**Background**
Campers, anglers and site workers want a cheap folding pocket knife for cord, webbing, food and light wood. They often use it wet, over water or off the ground, where a dropped knife is lost. The buyer wants a knife that stays on the hand when the grip loosens. The maker is a small cutlery and hardware works.

**Goals**
- With the blade open, the forefinger alone keeps the knife from falling. Bare forefingers up to 17 mm across the joint must fit.
- The right hand alone opens and closes it, with no more than 25 N from the thumb at any step.
- The cutting edge is at least 60 mm long. It slices food cleanly and also bites into wet rope.
- Shut, the blade stays shut in a pocket. Open, it cannot fold onto the fingers and does not rock.
- It carries on a pocket edge, on hems up to 2.5 mm thick.

**Constraints**
- Closed length: 130 mm at most.
- Closed width, from the back of the handle to the far side of the blade: 40 mm at most.
- Mass: 120 g at most.
- Load on the open blade: 150 N at 60 mm from the hinge, on the edge or on the spine. Prying is not a rated use.
- Environment: rain, sweat, mud and rinsing under a tap. Dirt must be able to get out.
- Volume: 20,000 a year.
- Cost: 9 euros at the factory door, packed.
- Tooling: no tool may need side-moving cores.
- Labour: final assembly is by hand at a bench, with no riveting or welding there.

## Design

**What the hand and the load ask for**

The rated load is 150 N at 60 mm, or 9 N m about the hinge. On the edge it drives the blade further open, against a stop. On the spine it tries to fold the blade, against a lock. The thumb has 25 N for everything it does, so friction and springs must stay small.

**Where the forefinger goes**

A hole through the handle behind a small hinge lies in the path of the closing blade and can trap the finger. A lobe hung under the handle avoids that, but a 17 mm hole with a 3 mm wall below it adds 20 mm to a handle about 25 mm deep. That makes 45 mm against a limit of 40.

So the hinge itself becomes the ring. The blade turns on a tube with a 19.5 mm bore, and the finger sits on the axis, where nothing sweeps. The closed knife is about 36 mm wide. The nose takes 17 mm in front of the pivot. The blade reaches 90 mm behind it and the handle that covers it 97 mm, so the knife closes at 114 mm.

**A large pivot that still turns freely**

The tube is 303 stainless, with a 22.47 mm journal in the blade's 22.5 mm bore. Two flats, 23 mm apart, key it to the rear scale. It therefore cannot turn against the finger, and the ring nut tightens from one side.

The price of this layout is friction radius. The 0.7 mm phosphor bronze washers rub at a mean radius of 12.5 mm, while the thumb pushes 26 mm out. With a friction of 0.15, each 10 N of side pinch adds 10 × 0.15 × 2 × 12.5 / 26 = 1.4 N at the thumb. The posts between the plates are therefore 4.16 mm long, against 4.10 mm of blade and washers. At these sizes, tightening their screws does not pinch the blade. Only the ring nut sets the last 0.06 mm, and removable threadlocker holds it.

**Light plates, one steel spring**

Even with slots, two steel scales 2.9 mm thick would weigh about 2 × 2,100 mm² × 2.9 mm × 7.8 mg/mm³ = 95 g. The remaining 25 g does not cover the blade and tube, so the scales are aluminium A380.

Milling bevels, slots and a pocket from plate would take machine time on every piece. At 20,000 a year and 9 euros, die-casting wins. All recesses open toward one face or the other, with 3 degrees of draft on rim and slots, so the die needs no side cores. The slots also let dirt out of the front.

Cast aluminium makes a poor spring, so the lock needs its own steel. A rocker along the back would need a cross pin and a spring. It would also have to fit in the 2.5 mm or so between tang and back edge, and so widen the knife. A single 1.2 mm liner of spring-tempered 420 stainless does the job instead, sunk flush in the rear scale. A slit frees a bar about 44 mm long from its bend to its end.

**Holding the blade open**

The bar is set 3.9 degrees inward. When the blade has turned 180 degrees, the bar springs behind a 7 degree ramp on the tang. Load on the spine pushes it endwise: 9,000 N mm / 14.6 mm = about 615 N. At the hole for the detent ball only 1.55 × 1.2 mm of steel remains, so that is about 330 MPa, before bending. The ramp is sure to hold at a friction of tan 7° = 0.12 or more, so this face stays free of grease. Fat from food can still reach it, so the ramp must hold greased as well. Its angle has to be found by test at 9 N m; a flatter one takes up less play.

The ramp also has to take up play. The tang has 0.03 mm on the tube; the tube and the stop pin have 0.01 mm each in the liner. With the fits centred the bar engages 0.9 mm of the 2.7 mm tang. With the play taken up it should reach about 1.5 mm. Looser holes would use up the ramp, so the liner's bore, stop hole and bar end are ground.

The rear scale fills out its finger hollow for 33 mm, so the gripping hand cannot push the bar. The front scale keeps its hollow, and the thumb reaches the bar there.

**One pin for both ends of travel**

A 5 mm brass pin, 19 mm from the pivot, stops the blade both open and shut. At that radius its screw heads just clear the 33 mm ring. Cutting load gives 9,000 / 19 = 475 N square to the radius, and about 550 N in all because the seat also pushes outward. Half goes into each spigot: 275 N / 5.3 mm² = 52 MPa.

**Holding the blade shut**

A bought 1.5 mm ball pressed into the bar drops into a 1.2 mm hole in the tang. The hole lies 0.1 mm short of the ball, so the ball draws the blade against the pin. It runs 15.5 mm from the pivot, outside the washers.

**The edge**

The blade is 2.7 mm 420 stainless, blanked, hardened and then ground. A steel with more carbon would hold its edge longer, but the cost aim decides for 420, which reaches about 55 HRC. The plain edge is ground at 18 degrees a side. Four serrations near the heel, ground from the front only, bite into rope.

**Small pieces and bought parts**

Standoffs and thumb stud are cold-headed, which wastes little metal at this volume. Tube, nut and stop pin are turned. The clip is 0.6 mm spring stainless, formed from strip. M2 six-lobe screws and the ball are bought; screws also suit a bench without riveting.

**Assembly**

1. Press the ball into the liner, lay the liner in the rear scale and push the tube through from behind.
2. Stand the two standoffs and the stop pin in the liner and screw them from behind.
3. Add a washer, the blade with its stud, and the second washer.
4. Fit the front scale and its three screws, then the ring nut with a pin spanner.
5. Screw on the clip.

**Check against the brief**

- Held by the forefinger alone: to be tested. The ring is closed all round, but a straight finger can slip out of it.
- Opening and closing with the right hand alone: to be tested.
- No side-moving cores, no riveting or welding at the bench: met.
- Forefinger of 17 mm: met, 19.5 mm bore. Larger joints and most gloves will not enter.
- Edge of 60 mm: met, about 71 mm along its curve.
- Closed length and width: met, 114 mm of the 130 allowed and about 36 mm of 40.
- Mass: met, about 105 g of 120.
- Thumb force to open: to be tested; estimated at 14 N.
- Thumb force to swing the blade shut: not shown; the drag of ball and washers has to be worked out against the 25 N.
- Thumb force to release the lock: missed. The estimate is 23 N at the ring end of the hollow and 27 N in its middle. The slit must run further toward the butt to make the bar longer and softer; how far has to be worked out, as the buckling load and the ball's hold fall with it, and the 8 mm of liner between the slit's end and the back, which carries the bar's thrust, narrows.
- 150 N on edge or spine: to be tested, on the spine with the ramp greased. The sums above leave no margin in the ramp's grip, and strength is not shown: bending has still to be worked out at the ball's hole and in the liner beside the slit's end; the 44 mm bar is estimated to buckle at about 14 N m, a longer one sooner.
- Stays shut in a pocket: to be tested.
- No rock when open: to be tested. Engagement may vary from 46 to 68% of the tang over a lot, which leaves the loose end little wear, and a flatter ramp leaves it less.
- Clean slicing and bite on wet rope: to be tested. The serrations are blunter than the plain edge, with 30 degrees on their front side.
- Hem of 2.5 mm: met; the clip's mouth stands 3.6 mm open and its knee 3 mm. Its grip is to be tested.
- Wet use and dirt: stainless, brass, bronze and painted aluminium, with an open back; to be tested.
- Cost: not costed. Die-cast scales, 420 steel and headed small parts serve it; the ground fits of the lock work against it. All must be priced against the 9 euros before release.

Other trade-offs: the slotted scales are weak against sideways prying, the blade's stop horn stands about 3 mm out of the nose when shut, and the clip covers one rear screw.

**A stiff lock, unproven in fat**

The model that follows still has the 44 mm bar and the 7 degree ramp. Both changes hold up its release: the ramp guards the fingers, and the bar misses the thumb's limit.

design.py (build123d, millimetres) builds the pieces and their assembly, and ends with product, the parts list, where each made piece names the folder of its shop programs. Its other words: bodies: what moves as one, the first standing still; joins: how the copies of a body hold; joints: a tree, each at 0 in the pose drawn; after: joints that move first; holds_by: the pair that keeps a setting, or hand, or load; flexible: thin and springy; stops: copies that meet at the end of a range; order: each copy with the way it comes from, and how far; show: about six seconds of the product at work; stands: false if it is held, hung or bolted down; limbs: a latch, tab or flap that bends as part of its piece; yearly: how many are made in a year; spec: the ratings, loads, sizes and flows of such a product; tolerances: datums, sizes and fits that matter, by piece.

FILE: design.py
"""Folding pocket knife with a ring pivot and a nested liner lock, closed, lying on its clip."""

from math import asin, atan, cos, degrees, radians, sin, sqrt, tan

from build123d import *

# The pivot is the z axis, and the butt lies toward -x. A corner of an outline is (x, y, radius).


def polar(r, angle, about=(0, 0)):
    return about[0] + r * cos(radians(angle)), about[1] + r * sin(radians(angle))


# Scales
scale_t, scale_bevel, bevel_end, corner_r = 2.9, 1.2, -2.5, 2
draft = 3  # on the rim and the slots
nose_r, nose_arc = 17, (-45, 142)
back_arc = [(-97.5, -14.4), (-28, -18.7), (-4, -18.2)]
belly_arc = [(-90.3, 2.7), (-55.5, 8.8), (-36, 7)]
butt_crown = (-95, -4.4)
slot_w, slot_lip, slot_count, slot_pitch, slot_angle = 3.8, 0.3, 3, 10.3, 44
short_slots = (-86.5, -2.8), 8.5  # middle of the first, and length between centres
long_slots = (-47, -6.7), 18.5  # the rear scale has these too

# Ring pivot
ring_d, ring_land_d, ring_rim, finger_d, mouth = 33, 25.5, 1.1, 19.5, 0.4
nut_t, spanner_count, spanner_d, spanner_r, spanner_angle = 2.5, 4, 2, 14.5, -8
pivot_d, pivot_play, journal_band = 22.5, 0.03, 0.01  # running fit H6/f7, greased
thread_d, ring_pitch, thread_l, thread_runout = 22, 0.5, 3, 0.8  # thread M22 x 0.5, with threadlocker
flange_t, key_d, key_flats, key_h, key_play = 2.5, 26, 23, 1.4, 0.1  # the flange, and the seat whose two flats key the tube
washer_d, washer_bore, washer_t = 27.2, 22.7, 0.7
end_play, shoulder_band = 0.06, 0.025  # the posts are longer than the blade and washers, so that only the ring nut sets the pivot

# Standoffs, stop pin and screws (M2 x 0.4, drive T6)
standoff_d, standoff_round, standoff_at = 5, 0.4, [(-93, -11), (-71.6, -12.9)]
stop_d, stop_r, stop_angle, foot_d, foot_t = 5, 19, 227, 6.5, 0.4
socket_d, socket_depth, spigot_l, spigot_lead, standoff_play, stop_play = 3.3, 1.3, 1.1, 0.15, 0.15, 0.03
screw_d, screw_pitch, tap_drill, screw_hole = 2, 0.4, 1.6, 2.2
head_d, drive_d, drive_depth, lobes = 4.4, 1.75, 0.6, 6  # countersunk heads are drawn out to the sharp cone
screw_l, stud_screw_l, clip_screw_l, button_d, button_h, button_r = 4, 5, 3.5, 3.5, 1.3, 0.8

blade_t, swing = 2.7, 180
spine_arc, clip_point = [(2, 16.8), (-18, 16.4), (-42, 14.3)], 17
grind_centre, grind_r, grind_angle, grind_tilt = (-75.5, 108), 116.5, 4, (1.1, 1)  # the main bevel is a cone that leans back
grind_run, plunge_angle = 25, 26
edge_centre, edge_r, edge_angle, edge_end = (-44, 88.8), 100, 18, 283.7
scallop_count, scallop_start, scallop_step = 4, 272.5, 2.7  # serrations, in degrees about the edge's centre
scallop_r, scallop_z, scallop_angle = 1.6, -0.75, 30  # ground from the front
tang_r, neck_r, neck_end, horn_r, horn_angle = 16.2, 13.6, 10, 20, 53
heel_angle, kick, blank_r, horn_round = 285.5, (-16.2, -13.5), 0.5, 1

# Thumb stud
stud_at, stud_d, stud_h, stud_dome = (-23.7, 10.5), 6, 5.5, 1.8
stud_grooves, groove_w, groove_depth = (2, 3.2), 0.6, 0.3
stud_tap, stud_drill = 3, 3.8

# Liner, nested flush in the rear scale: the tube and stop pin locate it, and all three posts clamp it
liner_t, liner_r, liner_play, liner_tangent = 1.2, 15.5, 0.2, 277
snug_play = 0.01  # of the tube and stop pin in the liner: the lock bar has to take it up
liner_tail = [(-94.4, -5, 4), (-96.2, -13.3, 2.6), (-71.6, -15.6, 100), (-12, -17.3, 20)]  # widest at the stop pin, whose foot it carries all round
slit_w, slit_l, slit_angle = 1.45, 42, 27
collar_h, collar_hole = 0.8, 3.4  # drawn collars give the clip screws 2 mm of thread

# Lock bar: a straight, tapered strut that ends square to its thrust, where the open tang has its ramp
bar_angle, bar_r, bar_tail, bar_tip, bar_corner = 20, 14, -50, 92, 0.4
bar_root, bar_set = -38, 3.9  # its bend, along the slit, and the degrees that the free bar stands out of its plane
guard_l = 33  # the rear scale fills its finger hollow to guard the bar; the front scale's hollow lets the thumb in
lock_angle, ramp_angle, ramp_from = 95, 7, 13.2
engagement = 0.9  # with the fits centred; about 1.5 with their play taken up. Ramp, stop seat, stop hole and bar end are ground to +-0.01

# Detent: the ball is pressed into the bar
ball_d, ball_seat, ball_proud, ball_r, ball_angle = 1.5, 1.47, 0.4, 15.5, 120
detent_d, detent_draw = 1.2, 0.1  # the hole lies short of the ball, which so draws the tang against the stop pin

# Pocket clip
clip_t, clip_y, clip_bend_r = 0.6, -10.3, 3
clip_plan = [(-89.5, 3.5, 2), (-73, 4.4, 20), (-58, 4.4, 20), (-37.5, 3, 2.5)]  # one side, from the middle line
clip_step, clip_knee, clip_touch = -75.5, -71.5, -45.5
clip_room, clip_flare = 3, 25  # the knee and the flared tip both clear a 3 mm hem
clip_preload = 3  # degrees that the knee is bent further than it sits
clip_screws = [(-86, clip_y), (-80.2, clip_y)]

# Worked out
gap = blade_t + 2 * washer_t + end_play
z_back = (clip_plan[-1][0] - clip_touch) * tan(radians(clip_flare)) + clip_t
z_flange, z_rear = z_back - flange_t, z_back + scale_t
z_blade, z_front = z_rear + gap / 2, z_rear + gap
z_nut = z_front + scale_t
tube_h = z_nut + nut_t - z_flange
journal_top = tube_h - thread_l - thread_runout
stop_at = polar(stop_r, stop_angle)
posts = [*standoff_at, stop_at]
liner_bore, liner_socket = pivot_d - pivot_play + snug_play, socket_d - stop_play + snug_play
stop_seats = [stop_at, polar(stop_r, stop_angle + swing)]
scallops = [polar(edge_r + scallop_r, scallop_start + i * scallop_step, edge_centre) for i in range(scallop_count)]
grind_z = blade_t / 2 - grind_run * tan(radians(grind_angle))
tang_gap = (gap - blade_t) / 2
ball_at, detent_at = polar(ball_r, ball_angle), polar(ball_r, ball_angle - degrees(detent_draw / ball_r))
ball_z = z_rear + tang_gap - sqrt(ball_d**2 - (detent_d - 2 * detent_draw) ** 2) / 2  # on the rim of the detent hole
ball_l, bar_l = (polar(ball_r, a - slit_angle)[0] - bar_root for a in (ball_angle, lock_angle))
bar_rest = degrees(atan((ball_z + ball_d / 2 - ball_proud - z_rear) / ball_l))
bar_end = polar(tang_r, lock_angle - bar_angle)[0]
bar_box = [[bar_root, bar_r - 0.9 * slit_w, -2], [bar_root + bar_l + 1, ring_d, 2]]  # all of the bar, along and across the slit
bar_locked = degrees(asin((tang_gap + engagement) / bar_l))
bar_in = bar_locked - bar_rest  # from the detent to the ramp
bar_lean, bar_lift = ramp_angle - bar_in, bar_l * tan(radians(bar_rest))  # of the bar's end, which lies flat on the ramp
bar_retreat = bar_l * (1 - cos(radians(bar_in))) + (bar_lift + liner_t / 2) * sin(radians(bar_in))
ramp_foot = bar_retreat - bar_end - engagement * tan(radians(ramp_angle))  # from the pivot, at the tang's rear face
ramp_top = ramp_foot + blade_t * tan(radians(ramp_angle))


def rounded(corners):
    """A face through corners (x, y, radius)."""
    with BuildSketch(mode=Mode.PRIVATE) as face:
        with BuildLine():
            Polyline([c[:2] for c in corners], close=True)
        make_face()
        for x, y, r in corners:
            if r:
                fillet(face.vertices().sort_by_distance((x, y))[0], r)
    return face.sketch


def on_bar(along, across):
    """A point along the lock bar's thrust and across it, from the pivot."""
    return polar(across, bar_angle + 90, polar(along, bar_angle))


def on_liner(point):
    """A point of the handle in the liner's own axes, whose x runs along the slit."""
    return polar(point[1], 90 - slit_angle, polar(point[0], -slit_angle))


def bar_bend(across):
    """A point of the line on which the bar is bent, so far across the slit from the pivot."""
    return polar(across, slit_angle + 90, polar(bar_root, slit_angle))


def scale_blank(rows, guard=False):
    """A scale's body, inner face on z = 0, with the given rows of slots."""
    nose = [polar(nose_r, a) for a in (nose_arc[0], 90, bar_angle + 90 if guard else nose_arc[1])]
    corners, seats = [back_arc[0], belly_arc[0]], [((0, 0), nose_r)]
    with BuildPart() as blank:
        with BuildSketch() as plan:
            with BuildLine():
                ThreePointArc(back_arc)
                TangentArc(nose[0], back_arc[-1], tangent=polar(1, nose_arc[0] - 90))
                ThreePointArc(nose)
                belly = ThreePointArc(belly_arc)
                if guard:
                    hollow = DoubleTangentArc(belly @ 1, belly % 1, Line(nose[-1], on_bar(-guard_l, nose_r), mode=Mode.PRIVATE))
                    Line(hollow @ 1, nose[-1])
                    seats.append((on_bar(-guard_l / 2, nose_r), guard_l / 2 + corner_r))
                else:
                    TangentArc(belly @ 1, nose[-1], tangent=belly % 1)
                    corners.append(nose[-1])
                ThreePointArc(belly_arc[0], butt_crown, back_arc[0])
            make_face()
            fillet([plan.vertices().sort_by_distance(p)[0] for p in corners], corner_r)
        plate = extrude(amount=scale_t, dir=(0, 0, 1), taper=draft)
        chamfer(blank.edges().group_by(Axis.Z)[-1], scale_bevel)
        # The bevel ends in a facet beside the ring, and stops along the guard
        add(plate.split(Plane((bevel_end, 0, scale_t), z_dir=(1, 0, -1))))
        for at, r in seats:
            add(plate & Pos(*at, scale_t / 2) * Cone(r + scale_t, r, scale_t, mode=Mode.PRIVATE))
        with BuildSketch():
            for (x, y), length in rows:
                with Locations([(x + i * slot_pitch, y) for i in range(slot_count)]):
                    SlotCenterToCenter(length, slot_w, rotation=slot_angle)
        extrude(amount=scale_t, taper=-draft, mode=Mode.SUBTRACT)
        chamfer([e for w in blank.faces().sort_by(Axis.Z)[-1].inner_wires() for e in w.edges()], slot_lip)
    return blank.part


def front_casting():
    sink = (head_d - screw_hole) / 2
    with BuildPart() as casting:
        add(scale_blank([short_slots, long_slots]))
        with Locations([(x, y, scale_t - sink / 2) for x, y in posts]):
            Cone(screw_hole / 2, head_d / 2, sink, mode=Mode.SUBTRACT)
    return casting.part


def make_front_scale():
    with BuildPart() as front:
        add(front_casting())
        Hole(pivot_d / 2)
        with Locations(Plane.XY.reverse()), Locations([(x, -y) for x, y in posts]):
            CounterBoreHole(screw_hole / 2, socket_d / 2, socket_depth)
    return front.part


def key_outline(play=0):
    """The seat with two flats that keys the tube to the rear scale, larger by play across."""
    with BuildSketch(mode=Mode.PRIVATE) as key:
        Circle((key_d + play) / 2)
        Rectangle(key_flats + play, ring_d, mode=Mode.INTERSECT)
    return key.sketch


def liner_plan():
    """The liner's profile before it is slit."""
    edge = nose_r - liner_play
    bend = on_bar(edge * tan(radians(bar_angle + 90 - bar_tip) / 2), edge)  # the bar's edge follows the nose
    with BuildSketch(mode=Mode.PRIVATE) as plan:
        add(rounded([(0, 0, 0), (*polar(edge, bar_tip), 0), (*bend, liner_r), (*on_bar(bar_tail, edge), liner_r), *liner_tail,
                     (*polar(liner_r, liner_tangent), 0)]))
        Circle(liner_r)
    return plan.sketch


def nest():
    """The liner's pocket, open along the guard."""
    with BuildPart(mode=Mode.PRIVATE) as pocket:
        with BuildSketch():
            add(liner_plan())
            offset(amount=liner_play, kind=Kind.INTERSECTION)
            with Locations(on_bar(-guard_l, bar_r)):
                Rectangle(guard_l + bar_end + slit_w, nose_r / 2, rotation=bar_angle, align=Align.MIN)
        extrude(amount=liner_t, dir=(0, 0, -1), taper=draft)
    return pocket.part


def rear_casting():
    with BuildPart() as casting:
        add(scale_blank([long_slots], guard=True))
        extrude(key_outline(key_play), scale_t, dir=(0, 0, 1), taper=-draft, mode=Mode.SUBTRACT)
        mirror(about=Plane.XY, mode=Mode.REPLACE)
        add(nest(), mode=Mode.SUBTRACT)
    return casting.part


def make_rear_scale():
    with BuildPart() as rear:
        add(rear_casting())
        with Locations([Location((x, y, -scale_t), (180, 0, 0)) for x, y in posts]):
            CounterSinkHole(screw_hole / 2, head_d / 2, counter_sink_angle=90)
        with Locations(clip_screws):
            Hole(collar_hole / 2)
    return rear.part


def slit_outline(stock=0):
    """The slit that frees the bar: straight, round the pivot, and out into a notch at the bar's end, on which it leaves stock."""
    r, end = bar_r - slit_w / 2, bar_end + liner_t * tan(radians(ramp_angle)) + stock
    out = end + slit_w / 2
    level = sqrt(r**2 - out**2)
    with BuildLine(mode=Mode.PRIVATE) as middle:
        run = PolarLine(polar(r, slit_angle + 90), slit_l, slit_angle + 180)
        turn = RadiusArc(run @ 0, on_bar(out, level), r)
        Line(turn @ 1, on_bar(level, level))
    with BuildSketch(mode=Mode.PRIVATE) as slit:
        SlotArc(middle.wire(), slit_w)
        with Locations(on_bar(end, level)):
            Rectangle(level - end, nose_r - level, rotation=bar_angle, align=Align.MIN)
        fillet(slit.vertices().sort_by_distance(on_bar(end, sqrt(bar_r**2 - end**2)))[0], bar_corner)
    return slit.sketch


def make_liner():
    outline = Rot(0, 0, -slit_angle) * (liner_plan() - slit_outline())
    (_, inner, _), (front, outer, _) = bar_box
    lift = (front - bar_root) * tan(radians(bar_rest))
    with BuildPart() as bar:
        with BuildSketch(Plane.XZ.offset(-outer)):
            Polygon((bar_root, -liner_t), (front, lift - liner_t), (front, lift), (bar_root, 0), align=None)
        extrude(amount=outer - inner)
        extrude(outline, 2 * liner_t, both=True, mode=Mode.INTERSECT)
        end = Plane((*on_liner(on_bar(bar_end, 0)), bar_lift), z_dir=(*on_liner(on_bar(1, 0)), tan(radians(bar_lean))))
        split(bisect_by=end, keep=Keep.BOTTOM)
    with BuildPart() as liner:
        with BuildSketch():
            add(outline)
            with Locations((bar_root, inner)):
                Rectangle(front - bar_root, outer - inner, align=Align.MIN, mode=Mode.SUBTRACT)
        extrude(amount=-liner_t)
        add(bar.part)
        with Locations([(*on_liner(p), -liner_t - collar_h / 2) for p in clip_screws]):
            Cylinder((screw_d + liner_t) / 2, collar_h)
        for points, d in (([(0, 0)], liner_bore), ([stop_at], liner_socket), (standoff_at, socket_d), ([ball_at], ball_seat),
                          (clip_screws, screw_d)):  # the collars are tapped M2
            with Locations([on_liner(p) for p in points]):
                Hole(d / 2)
    return liner.part


def blade_outline(stock=0):
    """The blade's profile, with stock on the stop seats and the lock face."""
    notch = Plane((0, 0), z_dir=(0, 0, 1), x_dir=polar(1, bar_angle + 90 + swing))
    face = ramp_top + stock
    point = Axis((*spine_arc[-1], 0), (*polar(-1, clip_point), 0))
    tip = min(Edge.make_circle(edge_r, Plane((*edge_centre, 0))).find_intersection_points(point), key=lambda p: p.X)
    heel, horn = polar(edge_r, heel_angle, edge_centre), polar(horn_r, horn_angle)
    lock = [notch.from_local_coords(p) for p in ((sqrt(tang_r**2 - face**2), face), (ramp_from, face), (ramp_from, sqrt(neck_r**2 - ramp_from**2)))]
    with BuildSketch(mode=Mode.PRIVATE) as profile:
        with BuildLine():
            RadiusArc(tip, heel, -edge_r)
            Polyline(heel, kick, stop_at, polar(tang_r, stop_angle))
            RadiusArc(polar(tang_r, stop_angle), lock[0], -tang_r)
            Polyline(lock)
            RadiusArc(lock[-1], polar(neck_r, neck_end), -neck_r)
            Polyline(polar(neck_r, neck_end), polar(tang_r, stop_angle + swing), stop_seats[1], horn)
            spine = ThreePointArc(spine_arc)
            TangentArc(spine_arc[0], horn, tangent=-(spine % 0))
            Line(spine_arc[-1], tip)
        make_face()
        with Locations(stop_seats):
            Circle(stop_d / 2 - stock, mode=Mode.SUBTRACT)
        fillet([profile.vertices().sort_by_distance(p)[0] for p in (heel, kick)], blank_r)
        fillet(profile.vertices().sort_by_distance(horn)[0], horn_round)
    return profile.sketch


def wheel_cut(centre, r, z, angle, run):
    """What a wheel takes off above a cone about centre: it passes radius r at height z, and rises by angle over run."""
    rise = abs(run) * tan(radians(angle))
    with BuildPart(mode=Mode.PRIVATE) as cut:
        with BuildSketch(Plane.XZ):
            Polygon((r, z), (r + run, z + rise), (r + run, 2 * blade_t), (r, 2 * blade_t), align=None)
        revolve(axis=Axis.Z)
    return Pos(centre) * cut.part


def make_blade():
    top, notch = blade_t / 2, bar_angle + 90 + swing
    with BuildPart() as blade:
        extrude(blade_outline(), top, both=True)
        plunge = Plane((*grind_centre, 0), z_dir=(*polar(-1, plunge_angle), 0))
        heel = Plane((*edge_centre, 0), z_dir=(*polar(1, edge_end - 90), 0))
        main = Rot(-grind_tilt[0], -grind_tilt[1], 0) * wheel_cut(grind_centre, grind_r + grind_run, grind_z, grind_angle, -2 * grind_run)
        edge = wheel_cut(edge_centre, edge_r + 1, -tan(radians(edge_angle)), edge_angle, -2 * blade_t)
        for cut in (main.split(plunge), edge.split(heel)):
            add([cut, cut.mirror(Plane.XY)], mode=Mode.SUBTRACT)
        for centre in scallops:
            add(wheel_cut(centre, scallop_r, scallop_z, scallop_angle, blade_t), mode=Mode.SUBTRACT)
        with BuildSketch(Plane((0, 0, -top), x_dir=polar(1, notch + 90), z_dir=polar(1, notch)).offset(ramp_from)):  # lock ramp
            Polygon((ramp_foot, 0), (0, 0), (0, blade_t), (ramp_top, blade_t), align=None)
        extrude(amount=tang_r - ramp_from, mode=Mode.SUBTRACT)
        Hole(pivot_d / 2)
        with Locations(detent_at):
            Hole(detent_d / 2)
        with Locations(Location((*stud_at, -top), (180, 0, 0))):
            CounterSinkHole(screw_hole / 2, head_d / 2, counter_sink_angle=90)
    return blade.part


def make_pivot_tube():
    bore, journal, thread = finger_d / 2, (pivot_d - pivot_play) / 2, thread_d / 2
    with BuildPart() as tube:
        with BuildSketch(Plane.XZ):
            Polygon((bore + mouth, 0), (ring_land_d / 2, 0), (ring_d / 2, flange_t - ring_rim), (ring_d / 2, flange_t),
                    (journal, flange_t), (journal, journal_top - journal + thread), (thread, journal_top), (thread, tube_h - mouth),
                    (thread - mouth, tube_h), (bore + mouth, tube_h), (bore, tube_h - mouth), (bore, mouth), align=None)
        revolve(axis=Axis.Z)
        with BuildSketch(Plane.XY.offset(flange_t)):
            add(key_outline())
            Circle(bore, mode=Mode.SUBTRACT)
        extrude(amount=key_h)
    return tube.part


def make_ring_nut():
    bore = thread_d / 2
    with BuildPart() as nut:
        with BuildSketch(Plane.XZ):
            Polygon((bore, 0), (ring_d / 2, 0), (ring_d / 2, ring_rim), (ring_land_d / 2, nut_t),
                    (bore + mouth, nut_t), (bore, nut_t - mouth), align=None)
        revolve(axis=Axis.Z)
        with PolarLocations(spanner_r, spanner_count, spanner_angle):
            Hole(spanner_d / 2)
    return nut.part


def make_washer():
    with BuildPart() as washer:
        with BuildSketch():
            Circle(washer_d / 2)
            Circle(washer_bore / 2, mode=Mode.SUBTRACT)
        extrude(amount=washer_t)
    return washer.part


def make_standoff():
    with BuildPart() as standoff:
        Cylinder(standoff_d / 2, gap)
        fillet(standoff.edges().filter_by(GeomType.CIRCLE), standoff_round)
        Cylinder((socket_d - standoff_play) / 2, gap + 2 * spigot_l)
        Hole(screw_d / 2)  # tapped M2
    return standoff.part


def make_stop_pin():
    with BuildPart() as pin:
        Cylinder((socket_d - stop_play) / 2, gap + 2 * spigot_l)
        chamfer(pin.edges().filter_by(GeomType.CIRCLE), spigot_lead)
        Cylinder(stop_d / 2, gap)
        with Locations((0, 0, (foot_t - gap) / 2)):
            Cylinder(foot_d / 2, foot_t)
        Hole(screw_d / 2)  # tapped M2
    return pin.part


def make_thumb_stud():
    with BuildPart() as stud:
        with BuildSketch(Plane.XZ) as section:
            Rectangle(stud_d / 2, stud_h, align=Align.MIN)
            fillet(section.vertices().sort_by_distance((stud_d, stud_h))[0], stud_dome)
            with Locations([(stud_d / 2, z) for z in stud_grooves]):
                Rectangle(2 * groove_depth, groove_w, mode=Mode.SUBTRACT)
        revolve(axis=Axis.Z)
        with Locations(Plane.XY.reverse()):
            CounterBoreHole(tap_drill / 2, screw_d / 2, stud_tap, stud_drill)  # tapped M2
    return stud.part


def clip_line():
    """Corners of the middle of the clip's strip, from the side; z = 0 is the rear scale's outer face."""
    r, near, far = clip_bend_r + clip_t / 2, -clip_t / 2, -clip_t / 2 - clip_room
    crown = r * (near - far) / (clip_touch - clip_knee)  # the bends fall short of their corners
    knee = clip_knee, far - crown * tan(atan((near - far) / (clip_knee - clip_step)) / 2)
    touch = clip_touch, near + crown * tan(radians(clip_flare / 2))
    return [(clip_plan[0][0] - 1, near), (clip_step, near), knee, touch, polar(clip_plan[-1][0] - clip_touch + 1, -clip_flare, touch)]


def clip_outline():
    return rounded([(x, -y, r) for x, y, r in clip_plan] + clip_plan[::-1])


def make_clip():
    with BuildPart() as clip:
        with BuildSketch(Plane.XZ):
            with BuildLine():
                FilletPolyline(clip_line(), radius=clip_bend_r + clip_t / 2)
            trace(line_width=clip_t)
        extrude(amount=ring_d, both=True)
        extrude(clip_outline(), 2 * z_back, both=True, mode=Mode.INTERSECT)
        with Locations([(x, 0) for x, _ in clip_screws]):
            Hole(screw_hole / 2)
    return clip.part


def drive_recess(z):
    """A T6 six-lobe recess under the height z."""
    with BuildPart(mode=Mode.PRIVATE) as recess:
        with BuildSketch(Plane.XY.offset(z)):
            Circle(drive_d / 2)
            with PolarLocations(0.54 * drive_d, lobes):
                Circle(0.18 * drive_d, mode=Mode.SUBTRACT)
        extrude(amount=-drive_depth)
    return recess.part


def make_screw(length=screw_l):
    r, head = screw_d / 2, head_d / 2
    with BuildPart() as screw:
        with BuildSketch(Plane.XZ):
            Polygon((0, 0), (0, -length), (r, -length), (r, r - head), (head, 0), align=None)
        revolve(axis=Axis.Z)
        add(drive_recess(0), mode=Mode.SUBTRACT)
    return screw.part


def make_clip_screw():
    with BuildPart() as screw:
        Cylinder(button_d / 2, button_h, align=(Align.CENTER, Align.CENTER, Align.MIN))
        fillet(screw.edges().sort_by(Axis.Z)[-1], button_r)
        Cylinder(screw_d / 2, clip_screw_l, align=(Align.CENTER, Align.CENTER, Align.MAX))
        add(drive_recess(button_h), mode=Mode.SUBTRACT)
    return screw.part

if __name__ == "__main__":
    screw, clip_screw, standoff, washer = make_screw(), make_clip_screw(), make_standoff(), make_washer()
    from_behind = Rot(180, 0, 0)
    assembly = Compound(children=[
        Pos(0, 0, z_rear) * make_rear_scale(),  # Rear scale-1
        Pos(0, 0, z_front) * make_front_scale(),  # Front scale-1
        Pos(0, 0, z_rear) * Rot(0, 0, slit_angle) * make_liner(),  # Liner-1
        Pos(*ball_at, ball_z) * Sphere(ball_d / 2),  # Detent ball-1
        Pos(0, 0, z_blade) * make_blade(),  # Blade-1
        Pos(*stud_at, z_blade + blade_t / 2) * make_thumb_stud(),  # Thumb stud-1
        Pos(*stud_at, z_blade - blade_t / 2) * from_behind * make_screw(stud_screw_l),  # Stud screw-1
        Pos(0, 0, z_flange) * make_pivot_tube(),  # Pivot tube-1
        Pos(0, 0, z_nut) * make_ring_nut(),  # Ring nut-1
        *[Pos(0, 0, z) * washer for z in (z_rear, z_front - washer_t)],  # Washer
        *[Pos(x, y, z_blade) * standoff for x, y in standoff_at],  # Standoff
        Pos(*stop_at, z_blade) * make_stop_pin(),  # Stop pin-1
        *[Pos(x, y, z_back) * from_behind * screw for x, y in posts],  # Body screw
        *[Pos(x, y, z_nut) * screw for x, y in posts],  # Body screw
        Pos(0, clip_y, z_back) * make_clip(),  # Clip-1
        *[Pos(x, y, z_back - clip_t) * from_behind * clip_screw for x, y in clip_screws],  # Clip screw
    ])

def m2(male, start, end):
    return [{"male": male, "d": screw_d, "pitch": screw_pitch, "from": start, "to": end}]


def bought_screw(kind, length, head):
    return {"bought": f"{kind} six-lobe screw M2x{length} T6, A2, with locking patch", "material": "stainless steel 304", "finish": "stainless steel",
            "threads": m2(True, [0, 0, -head], [0, 0, -length])}


up, down = [0, 0, 1], [0, 0, -1]
on_journal = [(pivot_d - pivot_play) / 2, 0, z_blade - z_flange]
bar_riding = degrees(atan((tang_gap - ball_proud) / ball_l)) - bar_rest  # the ball runs on the tang
product = {
    "name": "Folding pocket knife with a ring pivot",
    "yearly": 20000,
    "pieces": {
        "Rear scale": {"folder": "rear_scale", "material": "aluminium A380", "finish": "#4a4846 paint"},
        "Front scale": {"folder": "front_scale", "material": "aluminium A380", "finish": "#96928e paint"},
        "Liner": {"folder": "liner", "material": "stainless steel 420", "finish": "blackened steel"},
        "Blade": {"folder": "blade", "material": "stainless steel 420", "finish": "#605e5e paint"},  # the edge and running faces are bare
        "Thumb stud": {"folder": "thumb_stud", "material": "stainless steel 304", "finish": "polished stainless steel"},
        "Pivot tube": {"folder": "pivot_tube", "material": "stainless steel 303", "finish": "stainless steel",
                       "threads": [{"male": True, "d": thread_d, "pitch": ring_pitch, "from": [0, 0, tube_h], "to": [0, 0, tube_h - thread_l]}]},
        "Ring nut": {"folder": "ring_nut", "material": "stainless steel 303", "finish": "stainless steel",
                     "threads": [{"male": False, "d": thread_d, "pitch": ring_pitch, "from": [0, 0, 0], "to": [0, 0, nut_t]}]},
        "Washer": {"folder": "washer", "material": "phosphor bronze", "finish": "bronze"},
        "Standoff": {"folder": "standoff", "material": "stainless steel 304", "finish": "stainless steel"},
        "Stop pin": {"folder": "stop_pin", "material": "brass C360", "finish": "brass"},
        "Clip": {"folder": "clip", "material": "stainless spring steel 301", "finish": "blackened steel", "flexible": True},
        "Detent ball": {"bought": f"stainless bearing ball {ball_d}, 440C", "finish": "stainless steel",
                        "material": "stainless steel 420"},
        "Body screw": bought_screw("countersunk", screw_l, (head_d - screw_d) / 2),
        "Stud screw": bought_screw("countersunk", stud_screw_l, (head_d - screw_d) / 2),
        "Clip screw": bought_screw("button head", clip_screw_l, 0),
    },
    "bodies": {"handle": ["Rear scale-1"], "blade": ["Blade-1", "Thumb stud-1", "Stud screw-1"]},
    "joins": [["Detent ball-1", "Liner-1", "press"], ["Ring nut-1", "Pivot tube-1", "glue"]],  # the glue is removable threadlocker
    # The ball cams the bar aside by itself as the blade opens; it holds the blade shut, and the bar holds it open
    "joints": [{"name": "open", "type": "hinge", "on": "handle", "moves": "blade", "at": [0, 0, z_blade], "axis": down,
                "range": [0, swing], "after": {"lock bar": bar_riding}, "holds_by": ["Detent ball-1", "Blade-1"]}],
    # The bar bends along its length, and springs in behind the ramp by its own set
    "limbs": [{"name": "lock bar", "of": "Liner-1", "box": bar_box, "at": [*bar_bend(bar_r), z_rear - liner_t / 2],
               "axis": [*polar(1, slit_angle - 90), 0], "range": [-bar_rest, bar_in], "after": {"open": swing}, "with": ["Detent ball-1"]}],
    "stops": [{"joint": "open", "at": 0, "between": ["Blade-1", "Stop pin-1"]},
              {"joint": "open", "at": swing, "between": ["Blade-1", "Stop pin-1"]},
              {"joint": "lock bar", "at": -bar_rest, "between": ["lock bar", "Rear scale-1"]},
              {"joint": "lock bar", "at": bar_in, "between": ["lock bar", "Blade-1"]}],
    "order": [
        {"put": ["Rear scale-1"]},
        {"group": "lock", "steps": [{"put": ["Liner-1"]}, {"put": ["Detent ball-1"], "from": up, "travel": 5}]},
        {"put": ["@lock"], "from": up, "travel": 10},
        {"put": ["Pivot tube-1"], "from": down, "travel": 20},
        {"put": ["Standoff-1", "Standoff-2", "Stop pin-1"], "from": up, "travel": 10},
        {"put": ["Body screw-1", "Body screw-2", "Body screw-3"], "from": down, "travel": 10},
        {"put": ["Washer-1"], "from": up, "travel": 15},
        {"group": "blade", "steps": [{"put": ["Blade-1"]}, {"put": ["Thumb stud-1"], "from": up, "travel": 5},
                                     {"put": ["Stud screw-1"], "from": down, "travel": 10}]},
        {"put": ["@blade"], "from": up, "travel": 15},
        {"put": ["Washer-2"], "from": up, "travel": 15},
        {"put": ["Front scale-1"], "from": up, "travel": 15},
        {"put": ["Body screw-4", "Body screw-5", "Body screw-6"], "from": up, "travel": 10},
        {"put": ["Ring nut-1"], "from": up, "travel": 10},
        {"put": ["Clip-1"], "from": down, "travel": 10},
        {"put": ["Clip screw-1", "Clip screw-2"], "from": down, "travel": 10},
    ],
    "show": [{"move": {"lock bar": bar_riding}, "seconds": 0.2}, {"move": {"open": swing}, "seconds": 2},
             {"move": {"lock bar": bar_in}, "seconds": 0.4}, {"move": {"lock bar": -bar_rest}, "seconds": 1.2},
             {"move": {"open": 0}, "seconds": 2}, {"move": {"lock bar": 0}, "seconds": 0.2}],
    "tolerances": {"Pivot tube": {"datums": [[0, (key_d + ring_d) / 4, flange_t], on_journal, [key_flats / 2, key_flats / 5, flange_t + key_h / 2]],
                                  "features": [{"at": on_journal, "size": [-journal_band, journal_band]}]},
                   "Stop pin": {"datums": [[stop_d / 2, 0, -gap / 2], [(socket_d - stop_play) / 2, 0, (gap + spigot_l) / 2]],
                                "features": [{"at": [(stop_d + socket_d) / 4, 0, gap / 2], "place": shoulder_band}]}},
    "stands": False,  # held in the hand; closed, it lies on the clip and the flange
    "spec": {"size": [115, None, 17], "grams": 105, "loads": [{"joint": "open", "newton_metres": 9}]},  # 150 N on the edge, 60 mm from the pivot
}
